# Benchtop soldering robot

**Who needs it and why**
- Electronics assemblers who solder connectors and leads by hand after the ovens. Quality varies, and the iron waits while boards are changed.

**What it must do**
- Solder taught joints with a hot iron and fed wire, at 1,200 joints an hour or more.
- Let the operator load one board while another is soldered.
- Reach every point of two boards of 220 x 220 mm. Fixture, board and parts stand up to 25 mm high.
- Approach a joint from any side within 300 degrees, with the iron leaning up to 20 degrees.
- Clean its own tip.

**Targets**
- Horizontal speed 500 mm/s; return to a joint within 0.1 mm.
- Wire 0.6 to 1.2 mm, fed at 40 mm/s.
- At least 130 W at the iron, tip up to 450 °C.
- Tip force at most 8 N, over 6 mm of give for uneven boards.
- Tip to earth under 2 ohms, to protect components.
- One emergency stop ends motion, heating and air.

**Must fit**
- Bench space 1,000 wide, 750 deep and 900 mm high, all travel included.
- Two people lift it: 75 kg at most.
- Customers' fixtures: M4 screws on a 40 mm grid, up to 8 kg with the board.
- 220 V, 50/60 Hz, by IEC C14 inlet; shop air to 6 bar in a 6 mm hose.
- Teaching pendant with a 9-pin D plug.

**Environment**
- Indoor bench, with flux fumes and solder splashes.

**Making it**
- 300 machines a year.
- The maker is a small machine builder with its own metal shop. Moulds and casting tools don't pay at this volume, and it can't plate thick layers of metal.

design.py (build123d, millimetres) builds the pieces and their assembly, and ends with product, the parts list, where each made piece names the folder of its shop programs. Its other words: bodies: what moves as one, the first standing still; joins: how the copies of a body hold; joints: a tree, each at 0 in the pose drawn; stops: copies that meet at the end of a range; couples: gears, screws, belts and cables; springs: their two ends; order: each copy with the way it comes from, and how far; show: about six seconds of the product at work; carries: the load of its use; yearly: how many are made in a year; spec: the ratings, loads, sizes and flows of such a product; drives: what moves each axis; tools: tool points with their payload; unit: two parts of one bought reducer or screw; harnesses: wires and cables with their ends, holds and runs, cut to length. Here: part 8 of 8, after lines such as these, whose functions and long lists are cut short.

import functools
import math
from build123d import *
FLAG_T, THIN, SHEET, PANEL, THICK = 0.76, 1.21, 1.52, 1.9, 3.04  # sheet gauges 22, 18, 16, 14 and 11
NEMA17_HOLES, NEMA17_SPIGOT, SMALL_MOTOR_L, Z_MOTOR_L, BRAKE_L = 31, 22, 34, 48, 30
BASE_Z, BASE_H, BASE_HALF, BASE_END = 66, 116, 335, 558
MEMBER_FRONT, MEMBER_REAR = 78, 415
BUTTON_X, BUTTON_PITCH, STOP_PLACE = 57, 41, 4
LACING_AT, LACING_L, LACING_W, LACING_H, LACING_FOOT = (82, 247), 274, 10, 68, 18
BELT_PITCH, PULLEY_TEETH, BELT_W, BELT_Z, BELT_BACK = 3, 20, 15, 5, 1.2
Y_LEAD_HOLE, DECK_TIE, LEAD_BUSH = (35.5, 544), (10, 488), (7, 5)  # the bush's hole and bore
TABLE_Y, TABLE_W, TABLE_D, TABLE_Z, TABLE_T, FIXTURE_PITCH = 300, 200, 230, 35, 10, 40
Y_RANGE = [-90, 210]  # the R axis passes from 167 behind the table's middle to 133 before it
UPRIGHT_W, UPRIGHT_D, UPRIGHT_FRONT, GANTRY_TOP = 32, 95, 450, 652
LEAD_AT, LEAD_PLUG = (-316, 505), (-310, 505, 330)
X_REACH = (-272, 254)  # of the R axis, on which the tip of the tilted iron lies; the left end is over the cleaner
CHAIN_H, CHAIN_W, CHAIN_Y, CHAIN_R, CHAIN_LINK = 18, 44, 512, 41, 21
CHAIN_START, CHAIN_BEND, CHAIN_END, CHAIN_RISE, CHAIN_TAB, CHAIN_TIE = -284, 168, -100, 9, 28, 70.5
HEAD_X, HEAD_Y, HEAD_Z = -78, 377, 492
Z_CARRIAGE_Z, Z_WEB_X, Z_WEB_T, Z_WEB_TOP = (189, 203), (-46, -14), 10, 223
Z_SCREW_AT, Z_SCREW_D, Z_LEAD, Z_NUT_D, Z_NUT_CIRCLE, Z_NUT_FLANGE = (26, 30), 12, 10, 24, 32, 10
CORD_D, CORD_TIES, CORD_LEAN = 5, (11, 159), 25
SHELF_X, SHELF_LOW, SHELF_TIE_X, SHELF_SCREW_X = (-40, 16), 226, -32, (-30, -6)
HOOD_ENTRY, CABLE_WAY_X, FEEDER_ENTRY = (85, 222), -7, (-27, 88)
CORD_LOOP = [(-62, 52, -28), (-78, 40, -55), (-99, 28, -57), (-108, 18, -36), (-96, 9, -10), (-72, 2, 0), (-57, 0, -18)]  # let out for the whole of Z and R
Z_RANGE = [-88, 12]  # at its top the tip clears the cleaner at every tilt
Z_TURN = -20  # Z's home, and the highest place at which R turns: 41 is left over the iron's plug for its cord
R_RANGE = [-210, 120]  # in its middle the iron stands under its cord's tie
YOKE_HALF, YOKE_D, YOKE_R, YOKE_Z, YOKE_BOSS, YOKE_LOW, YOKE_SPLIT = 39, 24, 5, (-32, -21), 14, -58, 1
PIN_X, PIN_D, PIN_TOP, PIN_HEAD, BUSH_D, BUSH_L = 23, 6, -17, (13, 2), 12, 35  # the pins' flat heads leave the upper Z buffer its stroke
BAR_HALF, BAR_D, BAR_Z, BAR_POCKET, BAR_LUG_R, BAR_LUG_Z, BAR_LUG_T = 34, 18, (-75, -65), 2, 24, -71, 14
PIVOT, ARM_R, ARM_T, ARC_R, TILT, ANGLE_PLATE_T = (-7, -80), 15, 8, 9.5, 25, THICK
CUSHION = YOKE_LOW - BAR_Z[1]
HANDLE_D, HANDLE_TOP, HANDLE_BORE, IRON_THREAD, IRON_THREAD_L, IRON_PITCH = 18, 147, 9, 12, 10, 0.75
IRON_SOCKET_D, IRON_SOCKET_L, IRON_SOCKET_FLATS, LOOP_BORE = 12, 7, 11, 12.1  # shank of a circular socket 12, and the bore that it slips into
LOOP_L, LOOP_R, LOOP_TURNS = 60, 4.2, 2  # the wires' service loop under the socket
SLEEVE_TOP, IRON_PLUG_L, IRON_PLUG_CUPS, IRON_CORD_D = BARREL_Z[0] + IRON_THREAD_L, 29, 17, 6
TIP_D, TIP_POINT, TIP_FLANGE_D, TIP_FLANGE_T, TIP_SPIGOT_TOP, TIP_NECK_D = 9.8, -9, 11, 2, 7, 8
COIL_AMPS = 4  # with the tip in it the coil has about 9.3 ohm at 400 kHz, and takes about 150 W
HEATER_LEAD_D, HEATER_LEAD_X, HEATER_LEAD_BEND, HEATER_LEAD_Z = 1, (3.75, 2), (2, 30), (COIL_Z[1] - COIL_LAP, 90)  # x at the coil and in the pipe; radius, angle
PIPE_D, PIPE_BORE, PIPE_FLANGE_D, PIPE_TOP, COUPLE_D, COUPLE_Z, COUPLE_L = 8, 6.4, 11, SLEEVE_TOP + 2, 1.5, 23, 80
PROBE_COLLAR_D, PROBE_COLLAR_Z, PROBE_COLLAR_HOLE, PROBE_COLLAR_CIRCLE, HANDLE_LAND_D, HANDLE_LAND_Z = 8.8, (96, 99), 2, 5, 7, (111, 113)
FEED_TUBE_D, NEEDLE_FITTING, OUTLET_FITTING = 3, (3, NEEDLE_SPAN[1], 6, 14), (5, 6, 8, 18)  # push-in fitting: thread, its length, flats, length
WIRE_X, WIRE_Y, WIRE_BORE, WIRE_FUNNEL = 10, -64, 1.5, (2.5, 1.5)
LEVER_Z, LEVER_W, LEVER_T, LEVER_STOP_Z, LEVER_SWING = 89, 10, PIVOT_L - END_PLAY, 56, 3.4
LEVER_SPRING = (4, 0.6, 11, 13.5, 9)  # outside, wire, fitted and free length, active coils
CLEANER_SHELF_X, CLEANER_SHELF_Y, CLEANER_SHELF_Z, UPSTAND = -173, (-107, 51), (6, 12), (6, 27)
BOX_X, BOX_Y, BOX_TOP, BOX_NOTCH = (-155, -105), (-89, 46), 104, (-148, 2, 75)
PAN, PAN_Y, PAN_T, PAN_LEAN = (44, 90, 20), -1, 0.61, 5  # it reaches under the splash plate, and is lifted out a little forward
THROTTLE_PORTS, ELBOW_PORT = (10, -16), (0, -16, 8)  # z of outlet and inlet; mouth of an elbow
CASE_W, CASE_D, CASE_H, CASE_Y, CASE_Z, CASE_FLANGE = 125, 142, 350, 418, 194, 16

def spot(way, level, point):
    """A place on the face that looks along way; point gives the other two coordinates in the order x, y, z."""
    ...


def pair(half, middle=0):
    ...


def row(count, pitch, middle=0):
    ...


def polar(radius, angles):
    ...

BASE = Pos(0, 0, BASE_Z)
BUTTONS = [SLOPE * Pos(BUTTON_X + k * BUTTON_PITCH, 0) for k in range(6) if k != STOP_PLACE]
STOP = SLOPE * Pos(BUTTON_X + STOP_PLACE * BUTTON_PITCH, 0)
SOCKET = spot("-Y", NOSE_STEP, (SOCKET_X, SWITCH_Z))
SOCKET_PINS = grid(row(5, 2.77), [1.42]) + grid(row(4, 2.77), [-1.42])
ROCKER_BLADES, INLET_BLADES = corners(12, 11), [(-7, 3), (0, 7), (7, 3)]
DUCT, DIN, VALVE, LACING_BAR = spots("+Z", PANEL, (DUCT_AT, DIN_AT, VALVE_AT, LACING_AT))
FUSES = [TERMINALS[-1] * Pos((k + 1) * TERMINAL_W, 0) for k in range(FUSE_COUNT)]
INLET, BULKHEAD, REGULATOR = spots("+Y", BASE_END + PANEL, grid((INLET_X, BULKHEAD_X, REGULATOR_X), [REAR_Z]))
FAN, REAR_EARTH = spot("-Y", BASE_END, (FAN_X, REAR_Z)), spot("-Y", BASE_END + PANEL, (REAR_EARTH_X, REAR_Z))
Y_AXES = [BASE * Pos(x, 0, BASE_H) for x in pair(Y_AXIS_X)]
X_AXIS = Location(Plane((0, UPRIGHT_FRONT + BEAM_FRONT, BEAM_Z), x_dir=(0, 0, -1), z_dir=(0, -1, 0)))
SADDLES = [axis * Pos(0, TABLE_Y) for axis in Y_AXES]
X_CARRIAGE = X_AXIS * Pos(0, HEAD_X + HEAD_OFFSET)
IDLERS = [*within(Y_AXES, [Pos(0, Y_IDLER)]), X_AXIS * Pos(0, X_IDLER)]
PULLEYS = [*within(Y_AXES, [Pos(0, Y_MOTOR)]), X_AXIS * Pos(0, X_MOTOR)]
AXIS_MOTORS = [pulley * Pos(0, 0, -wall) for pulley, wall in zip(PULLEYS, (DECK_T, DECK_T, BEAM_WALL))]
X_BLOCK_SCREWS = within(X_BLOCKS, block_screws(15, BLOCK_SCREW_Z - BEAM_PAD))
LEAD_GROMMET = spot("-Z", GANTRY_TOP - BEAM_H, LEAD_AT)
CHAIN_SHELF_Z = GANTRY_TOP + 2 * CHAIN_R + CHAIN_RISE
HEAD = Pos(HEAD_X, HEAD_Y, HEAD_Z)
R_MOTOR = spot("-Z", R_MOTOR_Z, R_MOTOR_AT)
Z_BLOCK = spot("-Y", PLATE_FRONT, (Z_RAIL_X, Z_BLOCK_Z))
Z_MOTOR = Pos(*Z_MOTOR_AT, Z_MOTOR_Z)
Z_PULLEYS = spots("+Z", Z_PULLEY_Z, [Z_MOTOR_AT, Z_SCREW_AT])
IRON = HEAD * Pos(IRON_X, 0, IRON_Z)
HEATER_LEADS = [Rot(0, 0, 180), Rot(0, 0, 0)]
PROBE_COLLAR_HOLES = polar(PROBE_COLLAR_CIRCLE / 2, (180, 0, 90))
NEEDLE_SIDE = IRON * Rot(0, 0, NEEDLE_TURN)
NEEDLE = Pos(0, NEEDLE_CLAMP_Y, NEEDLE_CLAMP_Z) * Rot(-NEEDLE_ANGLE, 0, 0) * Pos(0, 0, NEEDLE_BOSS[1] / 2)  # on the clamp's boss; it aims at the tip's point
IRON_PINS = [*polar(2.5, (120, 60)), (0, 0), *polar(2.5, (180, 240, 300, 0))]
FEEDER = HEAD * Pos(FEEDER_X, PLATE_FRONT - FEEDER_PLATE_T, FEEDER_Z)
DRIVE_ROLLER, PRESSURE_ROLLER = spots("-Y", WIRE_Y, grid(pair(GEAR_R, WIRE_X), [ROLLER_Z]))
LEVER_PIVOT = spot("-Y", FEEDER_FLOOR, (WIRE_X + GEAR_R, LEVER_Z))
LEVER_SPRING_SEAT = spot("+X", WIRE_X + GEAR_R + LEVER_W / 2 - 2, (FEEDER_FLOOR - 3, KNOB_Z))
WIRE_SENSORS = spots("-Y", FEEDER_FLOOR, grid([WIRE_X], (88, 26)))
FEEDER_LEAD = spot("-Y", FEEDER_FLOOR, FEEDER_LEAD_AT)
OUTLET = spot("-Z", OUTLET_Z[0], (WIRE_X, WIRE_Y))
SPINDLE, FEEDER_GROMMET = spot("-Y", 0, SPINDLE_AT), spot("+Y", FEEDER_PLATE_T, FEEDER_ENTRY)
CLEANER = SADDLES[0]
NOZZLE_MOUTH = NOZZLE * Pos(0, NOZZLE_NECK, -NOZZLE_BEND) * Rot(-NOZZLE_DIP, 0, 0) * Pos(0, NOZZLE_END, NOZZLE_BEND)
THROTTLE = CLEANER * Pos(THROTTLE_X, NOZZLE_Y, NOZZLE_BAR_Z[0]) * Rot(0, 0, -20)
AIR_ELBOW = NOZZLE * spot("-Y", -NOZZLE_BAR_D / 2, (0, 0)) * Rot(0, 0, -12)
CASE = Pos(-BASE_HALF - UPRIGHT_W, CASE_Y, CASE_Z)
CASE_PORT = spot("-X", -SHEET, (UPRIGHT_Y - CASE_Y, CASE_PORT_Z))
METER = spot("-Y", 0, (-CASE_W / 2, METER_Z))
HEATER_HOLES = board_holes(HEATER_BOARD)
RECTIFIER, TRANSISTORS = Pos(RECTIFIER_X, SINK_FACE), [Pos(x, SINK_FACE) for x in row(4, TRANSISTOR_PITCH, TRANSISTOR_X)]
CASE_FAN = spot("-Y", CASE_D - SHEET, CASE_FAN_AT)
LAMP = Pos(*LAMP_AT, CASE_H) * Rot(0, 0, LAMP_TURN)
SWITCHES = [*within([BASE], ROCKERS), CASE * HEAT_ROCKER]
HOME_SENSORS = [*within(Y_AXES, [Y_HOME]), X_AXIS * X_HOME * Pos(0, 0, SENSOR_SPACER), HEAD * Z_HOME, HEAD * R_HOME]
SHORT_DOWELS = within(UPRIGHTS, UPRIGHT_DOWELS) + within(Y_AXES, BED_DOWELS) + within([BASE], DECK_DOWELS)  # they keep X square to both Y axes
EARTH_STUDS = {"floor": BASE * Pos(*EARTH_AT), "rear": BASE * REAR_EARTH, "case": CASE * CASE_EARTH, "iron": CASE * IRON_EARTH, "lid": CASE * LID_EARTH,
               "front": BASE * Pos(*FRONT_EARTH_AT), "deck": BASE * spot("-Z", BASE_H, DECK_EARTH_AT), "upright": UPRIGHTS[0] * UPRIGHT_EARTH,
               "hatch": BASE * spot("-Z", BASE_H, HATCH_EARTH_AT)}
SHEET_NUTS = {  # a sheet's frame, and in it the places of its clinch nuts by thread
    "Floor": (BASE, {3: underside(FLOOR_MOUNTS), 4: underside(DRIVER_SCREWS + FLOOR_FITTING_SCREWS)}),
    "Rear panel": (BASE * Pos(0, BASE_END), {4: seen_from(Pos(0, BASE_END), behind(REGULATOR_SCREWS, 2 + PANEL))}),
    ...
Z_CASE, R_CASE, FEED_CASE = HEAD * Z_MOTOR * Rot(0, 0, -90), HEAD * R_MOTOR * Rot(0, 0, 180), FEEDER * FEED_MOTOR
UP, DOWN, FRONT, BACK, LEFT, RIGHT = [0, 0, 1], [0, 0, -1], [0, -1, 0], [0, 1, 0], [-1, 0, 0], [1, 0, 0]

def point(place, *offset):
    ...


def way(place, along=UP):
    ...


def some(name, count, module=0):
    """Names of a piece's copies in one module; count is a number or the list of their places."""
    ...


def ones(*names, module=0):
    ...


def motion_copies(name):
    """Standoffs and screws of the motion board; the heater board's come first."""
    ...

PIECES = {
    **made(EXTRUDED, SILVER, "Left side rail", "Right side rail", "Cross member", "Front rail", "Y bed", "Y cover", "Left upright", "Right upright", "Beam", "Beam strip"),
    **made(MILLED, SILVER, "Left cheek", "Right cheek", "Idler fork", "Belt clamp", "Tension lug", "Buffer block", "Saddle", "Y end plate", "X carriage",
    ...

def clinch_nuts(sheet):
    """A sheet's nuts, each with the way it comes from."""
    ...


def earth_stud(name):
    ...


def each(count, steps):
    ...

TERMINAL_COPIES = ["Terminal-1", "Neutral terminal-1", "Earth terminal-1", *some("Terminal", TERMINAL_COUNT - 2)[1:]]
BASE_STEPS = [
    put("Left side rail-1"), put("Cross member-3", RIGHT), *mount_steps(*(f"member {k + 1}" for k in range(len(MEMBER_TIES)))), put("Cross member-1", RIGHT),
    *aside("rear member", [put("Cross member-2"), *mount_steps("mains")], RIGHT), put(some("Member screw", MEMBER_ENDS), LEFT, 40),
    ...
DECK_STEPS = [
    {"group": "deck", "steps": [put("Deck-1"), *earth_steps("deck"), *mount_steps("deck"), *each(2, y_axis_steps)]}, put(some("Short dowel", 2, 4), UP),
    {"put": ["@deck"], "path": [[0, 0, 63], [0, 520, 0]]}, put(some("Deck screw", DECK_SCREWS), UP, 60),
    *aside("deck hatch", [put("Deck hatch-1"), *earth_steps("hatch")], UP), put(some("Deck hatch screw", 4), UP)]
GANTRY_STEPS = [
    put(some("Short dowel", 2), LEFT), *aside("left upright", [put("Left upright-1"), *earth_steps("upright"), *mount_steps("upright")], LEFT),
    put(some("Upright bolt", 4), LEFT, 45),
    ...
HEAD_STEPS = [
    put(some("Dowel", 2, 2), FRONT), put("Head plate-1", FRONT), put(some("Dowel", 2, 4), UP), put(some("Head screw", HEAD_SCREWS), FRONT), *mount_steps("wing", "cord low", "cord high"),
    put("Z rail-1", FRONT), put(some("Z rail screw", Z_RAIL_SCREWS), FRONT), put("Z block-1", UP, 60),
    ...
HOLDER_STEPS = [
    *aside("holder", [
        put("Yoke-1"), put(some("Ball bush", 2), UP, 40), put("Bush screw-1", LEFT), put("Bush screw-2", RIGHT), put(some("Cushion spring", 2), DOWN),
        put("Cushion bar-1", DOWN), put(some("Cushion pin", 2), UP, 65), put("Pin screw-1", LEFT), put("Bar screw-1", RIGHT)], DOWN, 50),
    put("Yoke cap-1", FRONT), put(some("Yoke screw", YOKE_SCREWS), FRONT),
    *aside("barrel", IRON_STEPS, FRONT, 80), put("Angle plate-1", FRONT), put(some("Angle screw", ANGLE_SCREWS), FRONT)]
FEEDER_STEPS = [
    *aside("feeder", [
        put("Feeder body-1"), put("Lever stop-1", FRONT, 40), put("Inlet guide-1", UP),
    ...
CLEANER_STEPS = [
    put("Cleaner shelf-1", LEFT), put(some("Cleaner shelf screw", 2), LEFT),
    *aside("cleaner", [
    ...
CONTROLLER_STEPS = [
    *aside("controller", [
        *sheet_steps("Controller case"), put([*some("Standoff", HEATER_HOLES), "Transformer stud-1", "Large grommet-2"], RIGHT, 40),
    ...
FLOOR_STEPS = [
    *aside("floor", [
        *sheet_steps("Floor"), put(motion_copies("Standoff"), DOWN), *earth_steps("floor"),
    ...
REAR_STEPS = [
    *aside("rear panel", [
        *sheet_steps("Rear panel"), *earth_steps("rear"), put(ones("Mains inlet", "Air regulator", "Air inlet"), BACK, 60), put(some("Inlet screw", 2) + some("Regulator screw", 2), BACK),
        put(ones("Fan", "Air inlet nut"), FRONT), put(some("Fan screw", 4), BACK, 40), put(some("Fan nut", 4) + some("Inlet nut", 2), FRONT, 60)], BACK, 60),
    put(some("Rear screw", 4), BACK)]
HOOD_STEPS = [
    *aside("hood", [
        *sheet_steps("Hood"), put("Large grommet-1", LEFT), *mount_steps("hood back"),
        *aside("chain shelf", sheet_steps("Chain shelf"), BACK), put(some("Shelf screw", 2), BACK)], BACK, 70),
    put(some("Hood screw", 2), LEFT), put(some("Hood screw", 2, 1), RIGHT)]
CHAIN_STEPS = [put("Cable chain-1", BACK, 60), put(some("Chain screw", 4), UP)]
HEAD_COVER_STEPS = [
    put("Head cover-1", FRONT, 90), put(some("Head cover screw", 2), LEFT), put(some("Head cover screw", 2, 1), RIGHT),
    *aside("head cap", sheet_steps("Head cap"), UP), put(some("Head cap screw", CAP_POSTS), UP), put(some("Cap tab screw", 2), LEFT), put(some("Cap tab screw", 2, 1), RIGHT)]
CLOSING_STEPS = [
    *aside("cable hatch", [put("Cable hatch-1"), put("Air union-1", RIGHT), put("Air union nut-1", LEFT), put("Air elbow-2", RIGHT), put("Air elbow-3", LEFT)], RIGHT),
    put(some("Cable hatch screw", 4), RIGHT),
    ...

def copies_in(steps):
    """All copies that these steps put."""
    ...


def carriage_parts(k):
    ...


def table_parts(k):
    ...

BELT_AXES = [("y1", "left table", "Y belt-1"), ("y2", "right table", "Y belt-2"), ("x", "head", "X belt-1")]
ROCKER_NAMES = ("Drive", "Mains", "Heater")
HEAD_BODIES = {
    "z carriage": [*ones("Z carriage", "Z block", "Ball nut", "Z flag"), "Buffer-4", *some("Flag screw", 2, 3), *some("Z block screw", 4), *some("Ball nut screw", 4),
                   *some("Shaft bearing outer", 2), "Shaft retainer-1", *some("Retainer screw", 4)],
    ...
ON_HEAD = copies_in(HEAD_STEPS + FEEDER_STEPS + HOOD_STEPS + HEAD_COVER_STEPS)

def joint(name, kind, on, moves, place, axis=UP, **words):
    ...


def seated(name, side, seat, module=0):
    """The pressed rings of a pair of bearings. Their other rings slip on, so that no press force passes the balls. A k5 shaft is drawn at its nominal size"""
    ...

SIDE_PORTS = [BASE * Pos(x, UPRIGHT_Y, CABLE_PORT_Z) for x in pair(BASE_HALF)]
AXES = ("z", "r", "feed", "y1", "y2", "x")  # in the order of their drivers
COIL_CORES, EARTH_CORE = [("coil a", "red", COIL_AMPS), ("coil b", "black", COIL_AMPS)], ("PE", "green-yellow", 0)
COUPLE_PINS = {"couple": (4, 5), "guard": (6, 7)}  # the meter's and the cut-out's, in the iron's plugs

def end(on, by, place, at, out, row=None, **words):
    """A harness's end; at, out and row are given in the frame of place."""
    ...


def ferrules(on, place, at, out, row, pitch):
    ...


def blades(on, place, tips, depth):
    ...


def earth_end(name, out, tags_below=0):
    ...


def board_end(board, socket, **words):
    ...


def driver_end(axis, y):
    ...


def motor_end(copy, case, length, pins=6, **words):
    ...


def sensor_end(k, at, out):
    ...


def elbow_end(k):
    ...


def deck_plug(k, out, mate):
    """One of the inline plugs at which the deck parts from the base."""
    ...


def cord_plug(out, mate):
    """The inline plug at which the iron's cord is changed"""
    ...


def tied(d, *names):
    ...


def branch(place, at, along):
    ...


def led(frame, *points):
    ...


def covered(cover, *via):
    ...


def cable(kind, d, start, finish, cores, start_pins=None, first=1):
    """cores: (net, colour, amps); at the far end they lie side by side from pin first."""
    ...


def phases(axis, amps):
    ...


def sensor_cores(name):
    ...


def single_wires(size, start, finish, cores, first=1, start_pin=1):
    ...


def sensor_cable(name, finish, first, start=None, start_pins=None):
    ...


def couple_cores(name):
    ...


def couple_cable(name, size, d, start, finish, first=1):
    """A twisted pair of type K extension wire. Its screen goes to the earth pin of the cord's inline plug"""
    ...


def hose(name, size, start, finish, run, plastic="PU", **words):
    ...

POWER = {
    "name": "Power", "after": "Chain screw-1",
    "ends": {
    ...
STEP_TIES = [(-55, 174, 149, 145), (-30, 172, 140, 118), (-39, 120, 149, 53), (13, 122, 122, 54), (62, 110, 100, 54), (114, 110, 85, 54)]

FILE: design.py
STEPS = [{
    "name": f"Steps {axis}", "after": "Chain screw-1",
    "ends": {"board": board_end("Motion", 7 + k, keyed="marked with its axis"), "driver": driver_end(axis, -30)},
    "holds": {"bar": {"tie": "Lacing bar-1", **branch(BASE * LACING_BAR, (x, 0, LACING_H + 1.8), way(Rot(0, 0, heading), RIGHT))}},
    "runs": [["board", lengths[0], "bar", lengths[1], "driver"]],
    "cables": [cable("4x0.14 screened cable", 3.6, "board", "driver", [("+5V", "red", 0.03), (f"{axis} step", "white", 0.01), (f"{axis} direction", "green", 0.01), ("enable", "yellow", 0.01)])],
} for k, (axis, (x, heading, *lengths)) in enumerate(zip(AXES, STEP_TIES))]

PANEL_HARNESS = {
    "name": "Panel", "after": "Floor screw-1",
    "ends": {
        **{f"button {k + 1}": end(f"Button body-{k + 1}", "solder", BASE * place, (0, 0, -30), DOWN, RIGHT, pitch=6, after="Socket post-1") for k, place in enumerate(BUTTONS)},
        "stop": end("Stop switch-1", "solder", BASE * STOP, (0, 0, -34), DOWN, RIGHT, pitch=3.5, after="Socket post-1"),
        "drive switch": blades("Drive switch-1", SWITCHES[0], ROCKER_BLADES, 29),
        "panel": board_end("Motion", 5),
    },
    "holds": {"left": branch(BASE, (115, 85, 50), [0.7, 0.7, 0]), "right": branch(BASE, (205, 85, 50), [-0.7, 0.7, 0]),
              "middle": branch(BASE, (160, 100, 45), [0, 0.7, -0.7])},
    "runs": [
        ["button 1", 85, "left"], ["button 2", 60, "left"], ["button 3", 75, "middle"], ["button 4", 75, "middle"], ["stop", 55, "right"], ["button 5", 85, "right"],
        ["left", 55, "middle"], ["right", 55, "middle"], ["drive switch", 70, "middle"], ["middle", 34, "panel"],
    ],
    "wires": [
        *[[f"button {k + 1}", f"button {k + 1}.1", f"panel.{2 * k + 1}", "AWG24 white", 0.01] for k in range(STOP_PLACE)],
        *[["0V", f"button {k + 1}.2", f"panel.{2 * k + 2}", "AWG24 black", 0.01] for k in range(STOP_PLACE)],
        ["armed", "button 5.1", "panel.9", "AWG22 red", 1.6], ["drives on", "button 5.2", "panel.10", "AWG22 orange", 1.6],
        ["+24V", "panel.11", "stop.1", "AWG22 red", 1.6], ["stop shut", "stop.2", "drive switch.1", "AWG22 red", 1.6],
        ["armed", "drive switch.3", "panel.12", "AWG22 red", 1.6], ["0V", "drive switch.4", "panel.13", "AWG22 black", 0.02],
        ["stop", "stop.3", "panel.14", "AWG24 white", 0.01], ["0V", "stop.4", "panel.15", "AWG24 black", 0.01],
    ],
}

PENDANT = {
    "name": "Pendant", "after": "Floor screw-1",
    "ends": {"socket": end("Pendant socket-1", "solder", BASE * SOCKET, (0, 0, -9), DOWN, after="Socket post-1",
                           pins={str(k + 1): point(BASE * SOCKET, *pin, -9) for k, pin in enumerate(SOCKET_PINS)}),
             "board": board_end("Motion", 6)},
    "holds": tied(3.6, "floor 3", "floor 4"),
    "runs": [["socket", 98, "floor 3", 146, "floor 4", 148, "board"]],
    "cables": [cable("4x0.14 screened cable", 3.6, "socket", "board", [("TX", "white", 0.01), ("RX", "green", 0.01), ("0V", "black", 0.3), ("+5V", "red", 0.3)], (2, 3, 5, 9))],
}

Y_HARNESSES = [{
    "name": f"Y{k + 1}", "after": f"Y buffer-{2 * k + 1}",
    "ends": {"motor": end(f"Axis motor-{k + 1}", "lead", AXIS_MOTORS[k], (28.2 * (1 - 2 * k), 0, -44), (RIGHT, LEFT)[k]),
             "home": sensor_end(k, (-5, 3, 10), BACK),
             "plug": deck_plug(k, (LEFT, RIGHT)[k], f"Axes.y{k + 1}")},
    "holds": holds,
    "runs": [["motor", 65, "plug"], covered("sleeve", "home", 120, *led(Y_AXES[k], (*Y_LEAD_HOLE, 0), (45, 525, -25)), *onward, "plug")],
    "wires": single_wires("AWG22", "motor", "plug", phases(f"y{k + 1}", 2.8)) + single_wires("AWG26", "home", "plug", sensor_cores(f"y{k + 1} home"), 5),
} for k, (holds, onward) in enumerate((({}, []), (tied(3, "deck"), ["deck", 90])))]

X_HARNESS = {
    "name": "X", "after": "Strip screw-1",
    "ends": {"motor": end("Axis motor-3", "lead", AXIS_MOTORS[2], (28.2, 0, -36), RIGHT), "driver": driver_end("x", 34)},
    "holds": tied(5, "member 5"),
    "runs": [covered("sleeve", "motor", 665, *led(X_AXIS, (34, BASE_HALF, -28)), *led(SIDE_PORTS[1], (17, 0, 400), (17, 0, 35), (-10, 0, 0), (-70, -60, -6)), "member 5", 95, "driver")],
    "wires": single_wires("AWG22", "motor", "driver", phases("x", 2.8)),
}

AXES_HARNESS = {
    "name": "Axes", "after": "Chain screw-1",
    "ends": {
        "y1": deck_plug(0, RIGHT, "Y1.plug"), "y2": deck_plug(1, LEFT, "Y2.plug"),
        **{f"{axis} driver": driver_end(axis, 34) for axis in AXES[3:5]},
        "fan": end("Fan-1", "lead", BASE * FAN, (25, -36, 25), UP), "valve": end("Air valve-1", "lead", BASE * VALVE, (11, 0, 48), RIGHT),
        "board": board_end("Motion", 4),
    },
    "holds": {**tied(9, "member 4"), **tied(2.8, "floor 5"), "rear": branch(BASE, (0, 455, 58), [0.5, -0.85, 0]), "drivers": branch(BASE, (88, 403, 58), [0.7, -0.7, 0])},
    "runs": [
        ["y1", 85, "rear"], ["y2", 85, "rear"], ["fan", 95, "rear"], ["valve", 120, "floor 5", 135, "rear"], covered("ties", "rear", 80, "member 4", 34, "drivers"),
        ["drivers", 72, "y1 driver"], ["drivers", 105, "y2 driver"],
        covered("ties", "drivers", 370, *led(BASE, (135, 384, 45), (142, 330, 15), (146, 255, 20), (175, 228, 48), (215, 195, 58)), "board"),
    ],
    "cables": [
        *[cable("4x0.34 cable", 4.6, axis, f"{axis} driver", phases(axis, 2.8)) for axis in AXES[3:5]],
        *[sensor_cable(f"y{k + 1} home", "board", 3 * k + 1, f"y{k + 1}", (5, 6, 7)) for k in range(2)],
        cable("2x0.14 cable", 2.8, "fan", "board", [("+24V", "red", 0.1), ("0V", "black", 0.1)], first=7),
        cable("2x0.14 cable", 2.8, "valve", "board", [("drives on", "red", 0.15), ("valve", "black", 0.15)], first=9),
    ],
}

GANTRY = {
    "name": "Gantry", "after": "Chain screw-1",

    "ends": {
        "z": motor_end("Z motor-1", Z_CASE, Z_MOTOR_L, after="Top screw-1"), "z brake": motor_end("Z motor-1", Z_CASE, Z_MOTOR_L + BRAKE_L, 2, after="Top screw-1"),
        "r": motor_end("R motor-1", R_CASE, SMALL_MOTOR_L),
        "feed": motor_end("Feed motor-1", FEED_CASE, SMALL_MOTOR_L, after="Outlet screw-1"),
        "x home": sensor_end(2, (-5, -3, 10), FRONT), "z home": sensor_end(3, (-5, -3, 10), FRONT), "r home": sensor_end(4, (5, -3, 10), FRONT),
        **{name: end(copy, "JST PH 3", FEEDER * place, (-14, 0, 15), LEFT, BACK, after="Outlet screw-1", fitted_in_place=True, keyed="by their lengths")
           for name, copy, place in zip(("run-out", "jam"), ones("Run-out sensor", "Jam sensor"), WIRE_SENSORS)},
        "iron": cord_plug(UP, "Iron cord.plug"),
        "accessory": end("Accessory plug-1", "M12 2", Pos(*LEAD_PLUG), (0, 0, 0), UP, drawn="Accessory plug-1", fitted_in_place=True),
        **{f"{axis} driver": driver_end(axis, 34) for axis in AXES[:3]},
        "head io": board_end("Motion", 2, fitted_in_place=True), "gantry io": board_end("Motion", 3, fitted_in_place=True),
        "heater": board_end("Heater", 2, fitted_in_place=True), "link": board_end("Heater", 4, fitted_in_place=True),
        "couple": ferrules("Meter-1", CASE * METER, (-11, -25, -72), DOWN, BACK, 7), "guard": board_end("Heater", 7, fitted_in_place=True, keyed="green, as type K is"),
        "cord end": {"by": "strip", **branch(CASE, (-44, 102, 266), [-0.5, 0.4, -0.75])}, "iron stud": earth_end("iron", LEFT),
    },
    "holds": {
        **tied(13, "member 1"), **tied(8.4, "member 2"), **tied(4, "member 3"), **tied(7, "head", "hood back", "wing", "cord high"),
        "drivers": branch(BASE, (-70, 408, 54), [0.85, -0.5, 0]), "base": branch(BASE, (-175, MEMBER_REAR - 3, 53), RIGHT), "board": branch(BASE, (55, 205, 62), RIGHT),
        "upright": branch(SIDE_PORTS[0], (-14, -4, 400), UP), "case": branch(CASE * CASE_PORT, (-8, 8, 25), [-0.6, 0.5, -0.6]),
        "beam": branch(X_AXIS, (0, -322, -28), [0.8, 0, 0.6]),
        "lead": {"by": "Cord grommet-1", "at": point(LEAD_GROMMET, 0, 0, -2), "along": DOWN},
        "chain foot": {"tie": "Beam-1", "at": [CHAIN_START + CHAIN_TIE, CHAIN_Y, GANTRY_TOP + CHAIN_H / 2], "along": RIGHT},
        "chain head": {"tie": "Chain shelf-1", "at": [HEAD_X + SHELF_TIE_X, CHAIN_Y, CHAIN_SHELF_Z + CHAIN_H / 2], "along": RIGHT},
        "hood": branch(HEAD, (-40, *HOOD_ENTRY), RIGHT), "r drive": branch(HEAD, (-36, -6, 135), DOWN), "feeder": branch(FEEDER * FEEDER_GROMMET, (0, 0, -9), FRONT),
    },
    "runs": [
        ["head io", 67, "board"], ["gantry io", 61, "board"], covered("ties", "board", 375, *led(BASE * DUCT, (-60, -4, 32), (-120, 0, 48), (-165, 45, 45), (-190, 150, 52)), "base"),
        ["base", 80, "member 2", 33, "drivers"], ["drivers", 80, "z driver"], ["drivers", 110, "r driver"], ["drivers", 55, "member 3", 120, "feed driver"],
        covered("ties", "base", 41, "member 1", 560, *led(SIDE_PORTS[0], (10, -8, 0), (-16, -6, 40)), "upright", 90, "beam", 130, *led(X_AXIS, (-44, -264, -34), (-58, -238, -34)), "chain foot"),
        ["upright", 74, *led(CASE * CASE_PORT, (0, -2, 0)), "case"], ["case", 90, "link"], ["case", 75, "couple"], ["case", 130, "guard"],
        ["case", 31, "cord end"], ["cord end", 55, "heater"], ["cord end", 70, "iron stud"],
        ["beam", 50, "lead", 230, *led(LEAD_GROMMET, (-4, 0, 115)), "accessory"], ["beam", 70, *led(HOME_SENSORS[2], (5, -10, -6)), "x home"],
        {"via": ["chain foot", 792, "chain head"], "chain": True},
        covered("white spiral", "chain head", 150, *led(HEAD, (-96, 112, 245)), "hood"),
        ["hood", 35, "z"], ["hood", 54, "z brake"], ["hood", 62, "head"], ["head", 65, "z home"],
        ["head", 150, *led(HEAD, (-24, 6, 230)), "r drive"], ["r drive", 73, "r"],
        {"via": ["r drive", 101, *led(HEAD, (-35, -10, 100), (-22, -15, 90), (10, -16, 89)), "r home"], "dressed": True},
        ["chain head", 146, *led(HEAD, (-60, 122, 240), (-60, 92, 198)), "cord high", 56, "iron"],
        covered("sleeve", "chain head", 135, *led(HEAD, (-62, 132, 280)), "hood back", 105, *led(HEAD, (60, 104, 282)), "wing", 79, *led(FEEDER * FEEDER_GROMMET, (0, -16, 21), (0, -1, 7)), "feeder"),
        ["feeder", 115, *led(FEEDER, (-27, -25, 55), (-15, -15, 20)), "feed"],
        ["feeder", 100, *led(FEEDER * FEEDER_LEAD, (0, 2, -4)), "run-out"], ["feeder", 105, *led(FEEDER * FEEDER_LEAD, (0, -2, -4)), "jam"],
    ],
    "wires": [
        *single_wires("AWG26 flex", "r home", "head io", sensor_cores("r home")), *single_wires("AWG26", "x home", "gantry io", sensor_cores("x home")),
        *single_wires("0.5 mm2 silicone", "heater", "cord end", COIL_CORES), ["PE", "iron stud.1", "cord end.3", "0.5 mm2 silicone green-yellow"],
    ],
    "cables": [
        *[cable("4x0.22 robot cable", 4, axis, f"{axis} driver", phases(axis, amps), (1, 3, 4, 6)) for axis, amps in zip(AXES, (1.7, 1.3, 1))],
        *[sensor_cable(name, "head io", 3 * k + 4) for k, name in enumerate(("z home", "run-out", "jam"))],
        cable("2x0.14 robot cable", 2.8, "z brake", "head io", [("drives on", "red", 0.2), ("brake", "black", 0.2)], first=13),
        cable("2x0.34 cable", CORD_D, "accessory", "head io", [("drives on", "red", 1), ("accessory", "black", 1)], first=15),
        cable("4x0.14 screened cable", 3.6, "link", "gantry io", [("drives on", "red", 0.01), ("0V", "black", 0.01), ("ready", "white", 0.01), ("heat on", "green", 0.01)], first=4),
        cable("3x0.5 screened silicone robot cable", CORD_D, "iron", "cord end", [*COIL_CORES, EARTH_CORE]),
        *[couple_cable(name, 0.14, 2.8, "iron", name) for name in COUPLE_PINS],
    ],
}

# Fine-stranded wires and two thin screened pairs, loose in a braid, bear the bending and twisting of Z and R.
IRON_CORD = {
    "name": "Iron cord", "after": "Head cap screw-1",
    "ends": {"plug": cord_plug(DOWN, "Gantry.iron"), "iron": end("Iron socket-1", "M12 7", IRON, (0, 0, HANDLE_TOP + IRON_PLUG_CUPS), UP, drawn="Iron plug-1", amps=5)},
    "holds": tied(IRON_CORD_D, "cord low"),
    "runs": [covered("braid", "plug", 80, "cord low", 275, *led(HEAD, *CORD_LOOP), "iron")],
    "wires": single_wires("AWG22 silicone", "plug", "iron", [*COIL_CORES, EARTH_CORE]),
    "cables": [couple_cable(name, 0.08, 2, "plug", "iron", pins[0]) for name, pins in COUPLE_PINS.items()],
}

# The loop lets the socket's solder cups come 28 out of the handle; it lies in the bore as a coil.
SERVICE_LOOP = [(*at, z) for at, z in zip(polar(LOOP_R, range(0, 360 * LOOP_TURNS, 90)), row(4 * LOOP_TURNS, 2, (HANDLE_LAND_Z[1] + HANDLE_TOP - IRON_SOCKET_L) / 2 + 1))]
IRON_LEADS = {
    "name": "Iron", "after": "Tip nut-1",
    "ends": {**{name: end(copy, "weld", IRON * place, (HEATER_LEAD_X[1], 0, HEATER_LEAD_Z[1]), UP, after="Heater pipe-1")
                for name, copy, place in zip(("coil a", "coil b"), some("Heater lead", 2), HEATER_LEADS)},
             "couple": end("Thermocouple-1", "lead", IRON, (0, 0, COUPLE_Z + COUPLE_L), UP),
             "pipe": end("Heater pipe-1", "weld", IRON, (0, 3.8, PIPE_TOP), UP, after="Heater pipe-1"),
             "socket": end("Iron socket-1", "solder", IRON, (0, 0, HANDLE_TOP - IRON_SOCKET_L), DOWN, fitted_in_place=True,
                           pins={str(k + 1): point(IRON, *pin, HANDLE_TOP - IRON_SOCKET_L) for k, pin in enumerate(IRON_PINS)})},
    "holds": {"handle": branch(IRON, (0, 0, HANDLE_LAND_Z[1] + 2), UP)},
    "runs": [*[[name, length, point(IRON, *hole, PROBE_COLLAR_Z[0]), point(IRON, *hole, PROBE_COLLAR_Z[1]), "handle"]
               for name, length, hole in zip(("coil a", "coil b", "pipe"), (26, 26, 30), PROBE_COLLAR_HOLES)],
             ["couple", 18, "handle", LOOP_L, *led(IRON, *SERVICE_LOOP), "socket"]],
    "wires": [["coil a", "coil a.1", "socket.1", "AWG22 PTFE red", COIL_AMPS], ["coil b", "coil b.1", "socket.2", "AWG22 PTFE black", COIL_AMPS],
              ["PE", "pipe.1", "socket.3", "AWG22 PTFE green-yellow"], *single_wires("AWG28 PTFE", "couple", "socket", couple_cores("couple") + couple_cores("guard"), 4)],
}

LAMP_LEAD = {
    "name": "Lamp", "after": "Chain screw-1",
    "ends": {"lamp": end("Lamp foot-1", "JST PH 2", CASE * LAMP, (0, 0, -9), DOWN, RIGHT), "board": board_end("Heater", 5)},
    "holds": {"wall": {"by": "tape", "on": "Controller case-1", "at": point(CASE, -45, CASE_D - SHEET - 1, 295), "along": DOWN}},
    "runs": [covered("twisted", "lamp", 140, *led(CASE, (-30, 50, 318), (-42, 115, 322)), "wall", 72, "board")],
    "wires": single_wires("AWG26", "lamp", "board", [("+12V", "red", 0.1), ("GND", "black", 0.1)]),
}

FAN_LEAD = {
    "name": "Controller fan", "after": "Chain screw-1",
    "ends": {"fan": end("Controller fan-1", "lead", CASE * CASE_FAN, (18, -30, 8), FRONT), "board": board_end("Heater", 6)},
    "runs": [covered("twisted", "fan", 70, "board")],
    "wires": single_wires("AWG26", "fan", "board", [("+12V", "red", 0.1), ("GND", "black", 0.1)]),
}

HOSES = [
    hose("Regulator hose", (6, 4), end("Air regulator-1", "fitting", BASE * REGULATOR, (-20, -12, 22), LEFT), end("Air inlet-1", "fitting", BASE * BULKHEAD, (0, 0, 10), UP),
         [105, *led(BASE * BULKHEAD, (25, -5, 36))]),
    hose("Valve hose", (6, 4), end("Air inlet-1", "fitting", BASE * BULKHEAD, (0, 0, -20), DOWN), end("Air valve-1", "fitting", BASE * VALVE, (-28, 0, 14), LEFT),
         [90], after="Rear screw-1"),
    hose("Upright hose", (4, 2.5), end("Air valve-1", "fitting", BASE * VALVE, (28, 0, 14), RIGHT), elbow_end(2),
         [360, *led(BASE * VALVE, (50, 20, 20), (20, 40, 36)), *led(SIDE_PORTS[0], (60, 16, -3), (10, 13, -2), (-12, 14, 25), (-12, -8, 90))], after="Chain screw-1"),
    hose("Cleaner hose", (4, 2.5), elbow_end(1), end("Throttle-1", "fitting", THROTTLE, (-12, 0, THROTTLE_PORTS[1]), LEFT),
         [475, *led(CLEANER, (-169, 250, 84), (-167, 280, 54), (-164, 250, 24)), "box", 33], holds=tied(4, "box")),
    hose("Nozzle hose", (4, 2.5), end("Throttle-1", "fitting", THROTTLE, (0, 0, THROTTLE_PORTS[0]), UP), elbow_end(0), [42]),
]

# The solder wire is pushed through this tube, whose bow behind the holder gives Z and R their travel
FEED_TUBE = hose("Feed tube", (FEED_TUBE_D, WIRE_BORE), end("Outlet fitting-1", "fitting", FEEDER * OUTLET, (0, 0, OUTLET_FITTING[3]), UP),
                 end("Needle fitting-1", "fitting", NEEDLE_SIDE * NEEDLE, (0, 0, NEEDLE_FITTING[3]), UP),
                 [440, *led(HEAD, (100, 0, 0), (70, 60, -50), (10, 115, -75), (-55, 110, -95), (-75, 70, -135))], "PTFE")
HARNESSES = [POWER, *STEPS, PANEL_HARNESS, PENDANT, *Y_HARNESSES, X_HARNESS, AXES_HARNESS, GANTRY, IRON_CORD, IRON_LEADS, LAMP_LEAD, FAN_LEAD, *HOSES, FEED_TUBE]

BELT_FORCE, Z_FORCE = 60, 50  # N at full speed: 0.6 N m on a pitch radius of 9.55; 0.18 N m at 20 a turn

product = {
    "name": "Benchtop five-axis soldering robot with two tables",
    "yearly": 300,
    "pieces": PIECES,
    "bodies": {
        "frame": ["Left side rail-1"],
        "left table": table_parts(0) + copies_in(CLEANER_STEPS),
        "right table": table_parts(1),
        "head": ["X carriage-1", *carriage_parts(2), *some("Chain screw", 2, 1), *some("X block", 4), *some("X block screw", X_BLOCK_SCREWS),
                 *[name for name in ON_HEAD if not any(name in body for body in HEAD_BODIES.values())]],
        **{f"{axis} rotor": ones("Axis motor shaft", "Axis pulley", "Axis pulley screw", module=k) for k, (axis, _, _) in enumerate(BELT_AXES)},
        **{f"{axis} idler": [f"Idler-{k + 1}", *some("Idler bearing outer", 2, k)] for k, (axis, _, _) in enumerate(BELT_AXES)},
        **HEAD_BODIES,
        "dross pan": ["Dross pan-1"],
        "stop knob": ["Stop knob-1"],
        **{f"button {k + 1}": [f"Button cap-{k + 1}"] for k in range(len(BUTTONS))},
        **{f"{name.lower()} rocker": [f"{name} rocker-1"] for name in ROCKER_NAMES},
    },
    "joins": [
        *each(3, lambda k: [[f"Idler pin-{k + 1}", f"Idler fork-{k + 1}", "press"], *seated("Idler", "outer", f"Idler-{k + 1}", k)]),
        *seated("Hub", "inner", "R hub-1"), *seated("Shaft", "outer", "Z carriage-1"),
        *seated("Screw", "outer", "Top plate-1"), ["Tail bearing inner-1", "Ball screw-1", "press"],
        *[[name, seat, "press"] for k, seat in enumerate(ones("Beam", "Beam", "X carriage", "Bottom block", "Head plate")) for name in some("Dowel", 2, k)],
        *[[name, seat, "press"] for name, seat in zip(some("Short dowel", SHORT_DOWELS), ones(*["Left side rail"] * 2, *["Right side rail"] * 2, *["Deck"] * 4, "Left side rail", "Right side rail"))],
        # Standoffs, studs and nuts clinch themselves into bare metal as they are pressed in
        *[[name, "Floor-1", "press"] for name in motion_copies("Standoff")],
        *[[earth_stud(name), sheet, "press"] for name, sheet in zip(EARTH_STUDS, ones("Floor", "Rear panel", "Controller case", "Controller case", "Controller lid", "Front rail", "Deck", "Left upright", "Deck hatch"))],
        *[[name, f"{sheet}-1", "press"] for sheet in SHEET_NUTS for name in clinch_nuts(sheet)],
        *[[name, "Controller case-1", "press"] for name in [*some("Standoff", HEATER_HOLES), "Transformer stud-1"]],
        *[[name, "DIN rail-1", "snap"] for name in [*TERMINAL_COPIES, *some("Fuse terminal", FUSES), *some("End stop", 2), "Stop relay-1"]],
        ["Drive switch-1", "Front rail-1", "snap"], ["Mains switch-1", "Front rail-1", "snap"], ["Heater switch-1", "Controller case-1", "snap"],
        *[[name, "Heater board-1", "solder"] for name in ["Rectifier-1", *some("Power transistor", TRANSISTORS)]],
        ["Meter clip-1", "Meter-1", "clamp"], *[[half, "Spline shaft-1", "clamp"] for half in ones("Yoke", "Yoke cap")],
        ["Feed gear-1", "Drive roller-1", "press"], ["Feed gear-2", "Pressure roller-1", "press"], ["Roller bush-1", "Pressure roller-1", "press"],
        ["Lever stop-1", "Feeder body-1", "press"], ["Inlet guide-1", "Feeder body-1", "press"],
        # The heater's glue is a ceramic cement
        ["Heater coil-1", "Heater core-1", "glue"], ["Thermocouple-1", "Probe collar-1", "glue"], ["Heater core-1", "Heater screen-1", "glue"], ["Heater core-1", "Heater pipe-1", "glue"],
        *[[name, "Lead insulator-1", "glue"] for name in ["Heater pipe-1", *some("Heater lead", 2)]],
        *[[name, "Heater coil-1", "weld"] for name in some("Heater lead", 2)],
        ["Tip jacket-1", "Tip-1", "braze"], ["Tip cap-1", "Tip-1", "braze"],
        ["Air nozzle-1", "Nozzle block-1", "glue"],  # retaining compound, which also seals
        ["Cleaner wall-1", "Cleaner back-1", "weld"],  # TIG stitches
    ],
    "joints": [
        joint("y1 axis", "slide", "frame", "left table", SADDLES[0], BACK, range=Y_RANGE),
        joint("y2 axis", "slide", "frame", "right table", SADDLES[1], BACK, range=Y_RANGE),
        joint("x axis", "slide", "frame", "head", X_CARRIAGE, BACK, range=[x - HEAD_X for x in X_REACH], flexes="Cable chain-1"),
        *[joint(f"{axis} rotor", "hinge", "frame", f"{axis} rotor", place) for (axis, _, _), place in zip(BELT_AXES, PULLEYS)],
        *[joint(f"{axis} idler", "hinge", "frame", f"{axis} idler", place) for (axis, _, _), place in zip(BELT_AXES, IDLERS)],
        joint("z axis", "slide", "head", "z carriage", HEAD * Z_BLOCK, BACK, range=Z_RANGE),  # the program limits it over the work: the tip meets a bare table at -60
        joint("z screw", "hinge", "head", "z screw", HEAD * Z_PULLEYS[1]),
        joint("z rotor", "hinge", "head", "z rotor", HEAD * Z_MOTOR),
        joint("r axis", "hinge", "z carriage", "r shaft", HEAD * Pos(0, 0, Z_CARRIAGE_Z[0]), range=R_RANGE, after={"z axis": Z_TURN}),  # from Z's home down the iron's cord passes under the head
        joint("r hub", "hinge", "head", "r hub", HEAD),
        joint("r rotor", "hinge", "head", "r rotor", HEAD * R_MOTOR, DOWN),
        joint("cushion", "slide", "r shaft", "cushion", HEAD * Pos(0, 0, YOKE_Z[0]), range=[0, CUSHION]),
        joint("iron angle", "hinge", "cushion", "iron", HEAD * spot("-Y", -BAR_D / 2, PIVOT), range=[0, TILT], holds_by=["Angle plate-1", "Angle arm-1"]),
        joint("feed", "hinge", "head", "drive roller", FEEDER * DRIVE_ROLLER, DOWN),
        joint("pressure lever", "hinge", "head", "pressure lever", FEEDER * LEVER_PIVOT, range=[0, LEVER_SWING]),
        joint("pressure roller", "hinge", "pressure lever", "pressure roller", FEEDER * PRESSURE_ROLLER, DOWN),
        joint("dross pan", "slide", "left table", "dross pan", CLEANER * Pos(sum(BOX_X) / 2, PAN_Y, CLEANER_SHELF_Z[1]) * Rot(PAN_LEAN, 0, 0), range=[0, 100], loose=True),
        joint("stop knob", "slide", "frame", "stop knob", BASE * STOP, DOWN, range=[0, 3]),  # it is also turned to let go
        *[joint(f"button {k + 1}", "slide", "frame", f"button {k + 1}", BASE * place, DOWN, range=[0, 2.5]) for k, place in enumerate(BUTTONS)],
        *[joint(f"{name.lower()} rocker", "hinge", "frame", f"{name.lower()} rocker", place, FRONT, range=[0, 18]) for name, place in zip(ROCKER_NAMES, SWITCHES)],
    ],
    "stops": [
        {"joint": "cushion", "at": 0, "between": ["Cushion pin-1", "Ball bush-1"]},
        {"joint": "cushion", "at": CUSHION, "between": ["Cushion bar-1", "Yoke-1"]},
        *[{"joint": "iron angle", "at": at, "between": ["Angle arm-1", "Angle screw-1"]} for at in (0, TILT)],
        {"joint": "pressure lever", "at": 0, "between": ["Pressure lever-1", "Lever stop-1"]},  # without wire
    ],
    "couples": [
        *[{"follows": f"{axis} rotor", "drive": f"{axis} axis", "ratio": 360 / (BELT_PITCH * PULLEY_TEETH), "between": ones("Axis pulley", "Belt clamp", module=k), "belt": belt}
          for k, (axis, _, belt) in enumerate(BELT_AXES)],
        *[{"follows": f"{axis} idler", "drive": f"{axis} rotor", "between": ones("Idler", "Axis pulley", module=k), "belt": belt} for k, (axis, _, belt) in enumerate(BELT_AXES)],
        {"follows": "z screw", "drive": "z axis", "ratio": -360 / Z_LEAD, "between": ["Ball screw-1", "Ball nut-1"], "unit": True},
        {"follows": "z rotor", "drive": "z screw", "between": ["Z motor pulley-1", "Z screw pulley-1"], "belt": "Z belt-1"},
        {"follows": "r hub", "drive": "r axis", "ratio": 1, "between": ["Spline nut-1", "Spline shaft-1"]},
        {"follows": "r rotor", "drive": "r hub", "between": ["R motor pulley-1", "R hub pulley-1"], "belt": "R belt-1"},
        {"follows": "pressure roller", "drive": "feed", "ratio": -1, "between": ["Feed gear-2", "Feed gear-1"]},
    ],
    "springs": [
        *[{"copy": f"Cushion spring-{k + 1}", "from": ["r shaft", point(HEAD, x, 0, PIN_TOP - BUSH_L)], "to": ["cushion", point(HEAD, x, 0, BAR_Z[1] - BAR_POCKET)]}
          for k, x in enumerate(pair(PIN_X))],
        {"copy": "Lever spring-1", "from": ["head", point(FEEDER * LEVER_SPRING_SEAT, 0, 0, LEVER_SPRING[2])], "to": ["pressure lever", point(FEEDER * LEVER_SPRING_SEAT)]},
    ],
    "drives": [
        *[{"joint": f"{axis} axis", "by": ones("Axis motor", "Axis motor shaft", module=k), "rated": BELT_FORCE, "peak": 120, "speed": 600} for k, (axis, _, _) in enumerate(BELT_AXES)],
        {"joint": "z axis", "by": ones("Z motor", "Z motor shaft"), "rated": Z_FORCE, "peak": 120, "speed": 400, "brake": True},
        {"joint": "r axis", "by": ones("R motor", "R motor shaft"), "rated": 0.5, "peak": 0.8, "speed": 300},
        {"joint": "feed", "by": ones("Feed motor", "Feed motor shaft"), "rated": 0.18, "peak": 0.28, "speed": 320},
    ],
    "tools": [
        *[{"on": f"Table-{k + 1}", "at": point(saddle, 0, 0, TABLE_Z + TABLE_T), "payload_kg": 10} for k, saddle in enumerate(SADDLES)],
        {"on": "Tip cap-1", "at": point(IRON, 0, 0, TIP_POINT), "payload_kg": 0},
        {"on": "Spool spindle-1", "at": point(FEEDER * SPINDLE, 0, 0, -WIRE_Y), "payload_kg": 1},
    ],
    "carries": [{"on": [table], "newtons": 100} for table in some("Table", 2)],
    "harnesses": HARNESSES,
    "order": [*BASE_STEPS, *FLOOR_STEPS, *GANTRY_STEPS, *HEAD_STEPS, *HOLDER_STEPS, *FEEDER_STEPS, *CONTROLLER_STEPS, *HOOD_STEPS, *CHAIN_STEPS,
              *DECK_STEPS, *REAR_STEPS, *CLEANER_STEPS, *HEAD_COVER_STEPS, *CLOSING_STEPS],
    "show": [
        {"move": {"button 1": 2.5}, "seconds": 0.2},
        {"move": {"button 1": 0, "x axis": -30, "y1 axis": 70, "y2 axis": -90}, "seconds": 0.7},
        {"move": {"z axis": -57}, "seconds": 0.3},
        {"move": {"feed": 120, "y1 axis": 100}, "seconds": 0.5},
        {"move": {"z axis": Z_TURN}, "seconds": 0.3},
        {"move": {"x axis": 190, "y1 axis": -90, "y2 axis": 170, "r axis": -180}, "seconds": 1},
        {"move": {"z axis": -57}, "seconds": 0.3},
        {"move": {"feed": 240, "x axis": 150}, "seconds": 0.5},
        {"move": {"z axis": Z_TURN}, "seconds": 0.3},
        {"move": {"x axis": -60, "y1 axis": 119, "y2 axis": -90, "r axis": 0}, "seconds": 1},
        {"move": {"z axis": 12}, "seconds": 0.3},
        {"move": {"x axis": -144}, "seconds": 0.5},
        {"move": {"z axis": -34}, "seconds": 0.3},
        {"move": {"z axis": 12}, "seconds": 0.3},
        {"move": {"x axis": 0, "y1 axis": 0, "y2 axis": 0, "z axis": 0}, "seconds": 0.6},
    ],
    "spec": {
        "size": [860, None, 786],
        "grams": 62000,
        "volts": 220, "watts": 500, "hot": {"Tip-1": 500, "Tip cap-1": 500},
        "work": [{"drive": f"{axis} axis", "by": "motor", "out": f"{axis} axis", "travel": high - low, "newtons": newtons, "rated": rated}
                 for axis, (low, high), newtons, rated in (("x", X_REACH, 30, BELT_FORCE), ("y1", Y_RANGE, 40, BELT_FORCE), ("y2", Y_RANGE, 40, BELT_FORCE), ("z", Z_RANGE, 10, Z_FORCE))],
        "loads": [{"on": "Tip cap-1", "newtons": 10, "way": UP, "at": point(IRON, 0, 0, TIP_POINT)}, {"in": "Nozzle block-1", "bar": 6}],
        "flows": [{"of": "air", "bar": 6, "in": point(AIR_ELBOW * Pos(*ELBOW_PORT), 0, 1, 0), "out": point(NOZZLE_MOUTH, 0, -1, 0), "bore": 1.5}],
        "mates": [
            ["Deck-1", "NEMA 23 mount", point(AXIS_MOTORS[0]), DOWN], ["Beam-1", "NEMA 23 mount", point(AXIS_MOTORS[2]), BACK],
            ["Top plate-1", "NEMA 17 mount", point(Z_CASE), DOWN], ["Feeder body-1", "NEMA 17 mount", point(FEED_CASE), BACK],
            ["X rail-1", "mini rail 15"], ["Y rail-1", "mini rail 12"],
            ["Right side rail-1", "slot I6"], ["Front rail-1", "16 hole", point(BASE * STOP), way(STOP)],
            ["Air regulator-1", "push-in 6", point(BASE * REGULATOR, 20, -12, 22), RIGHT], ["Table-1", "M4"],
        ],
    },
}
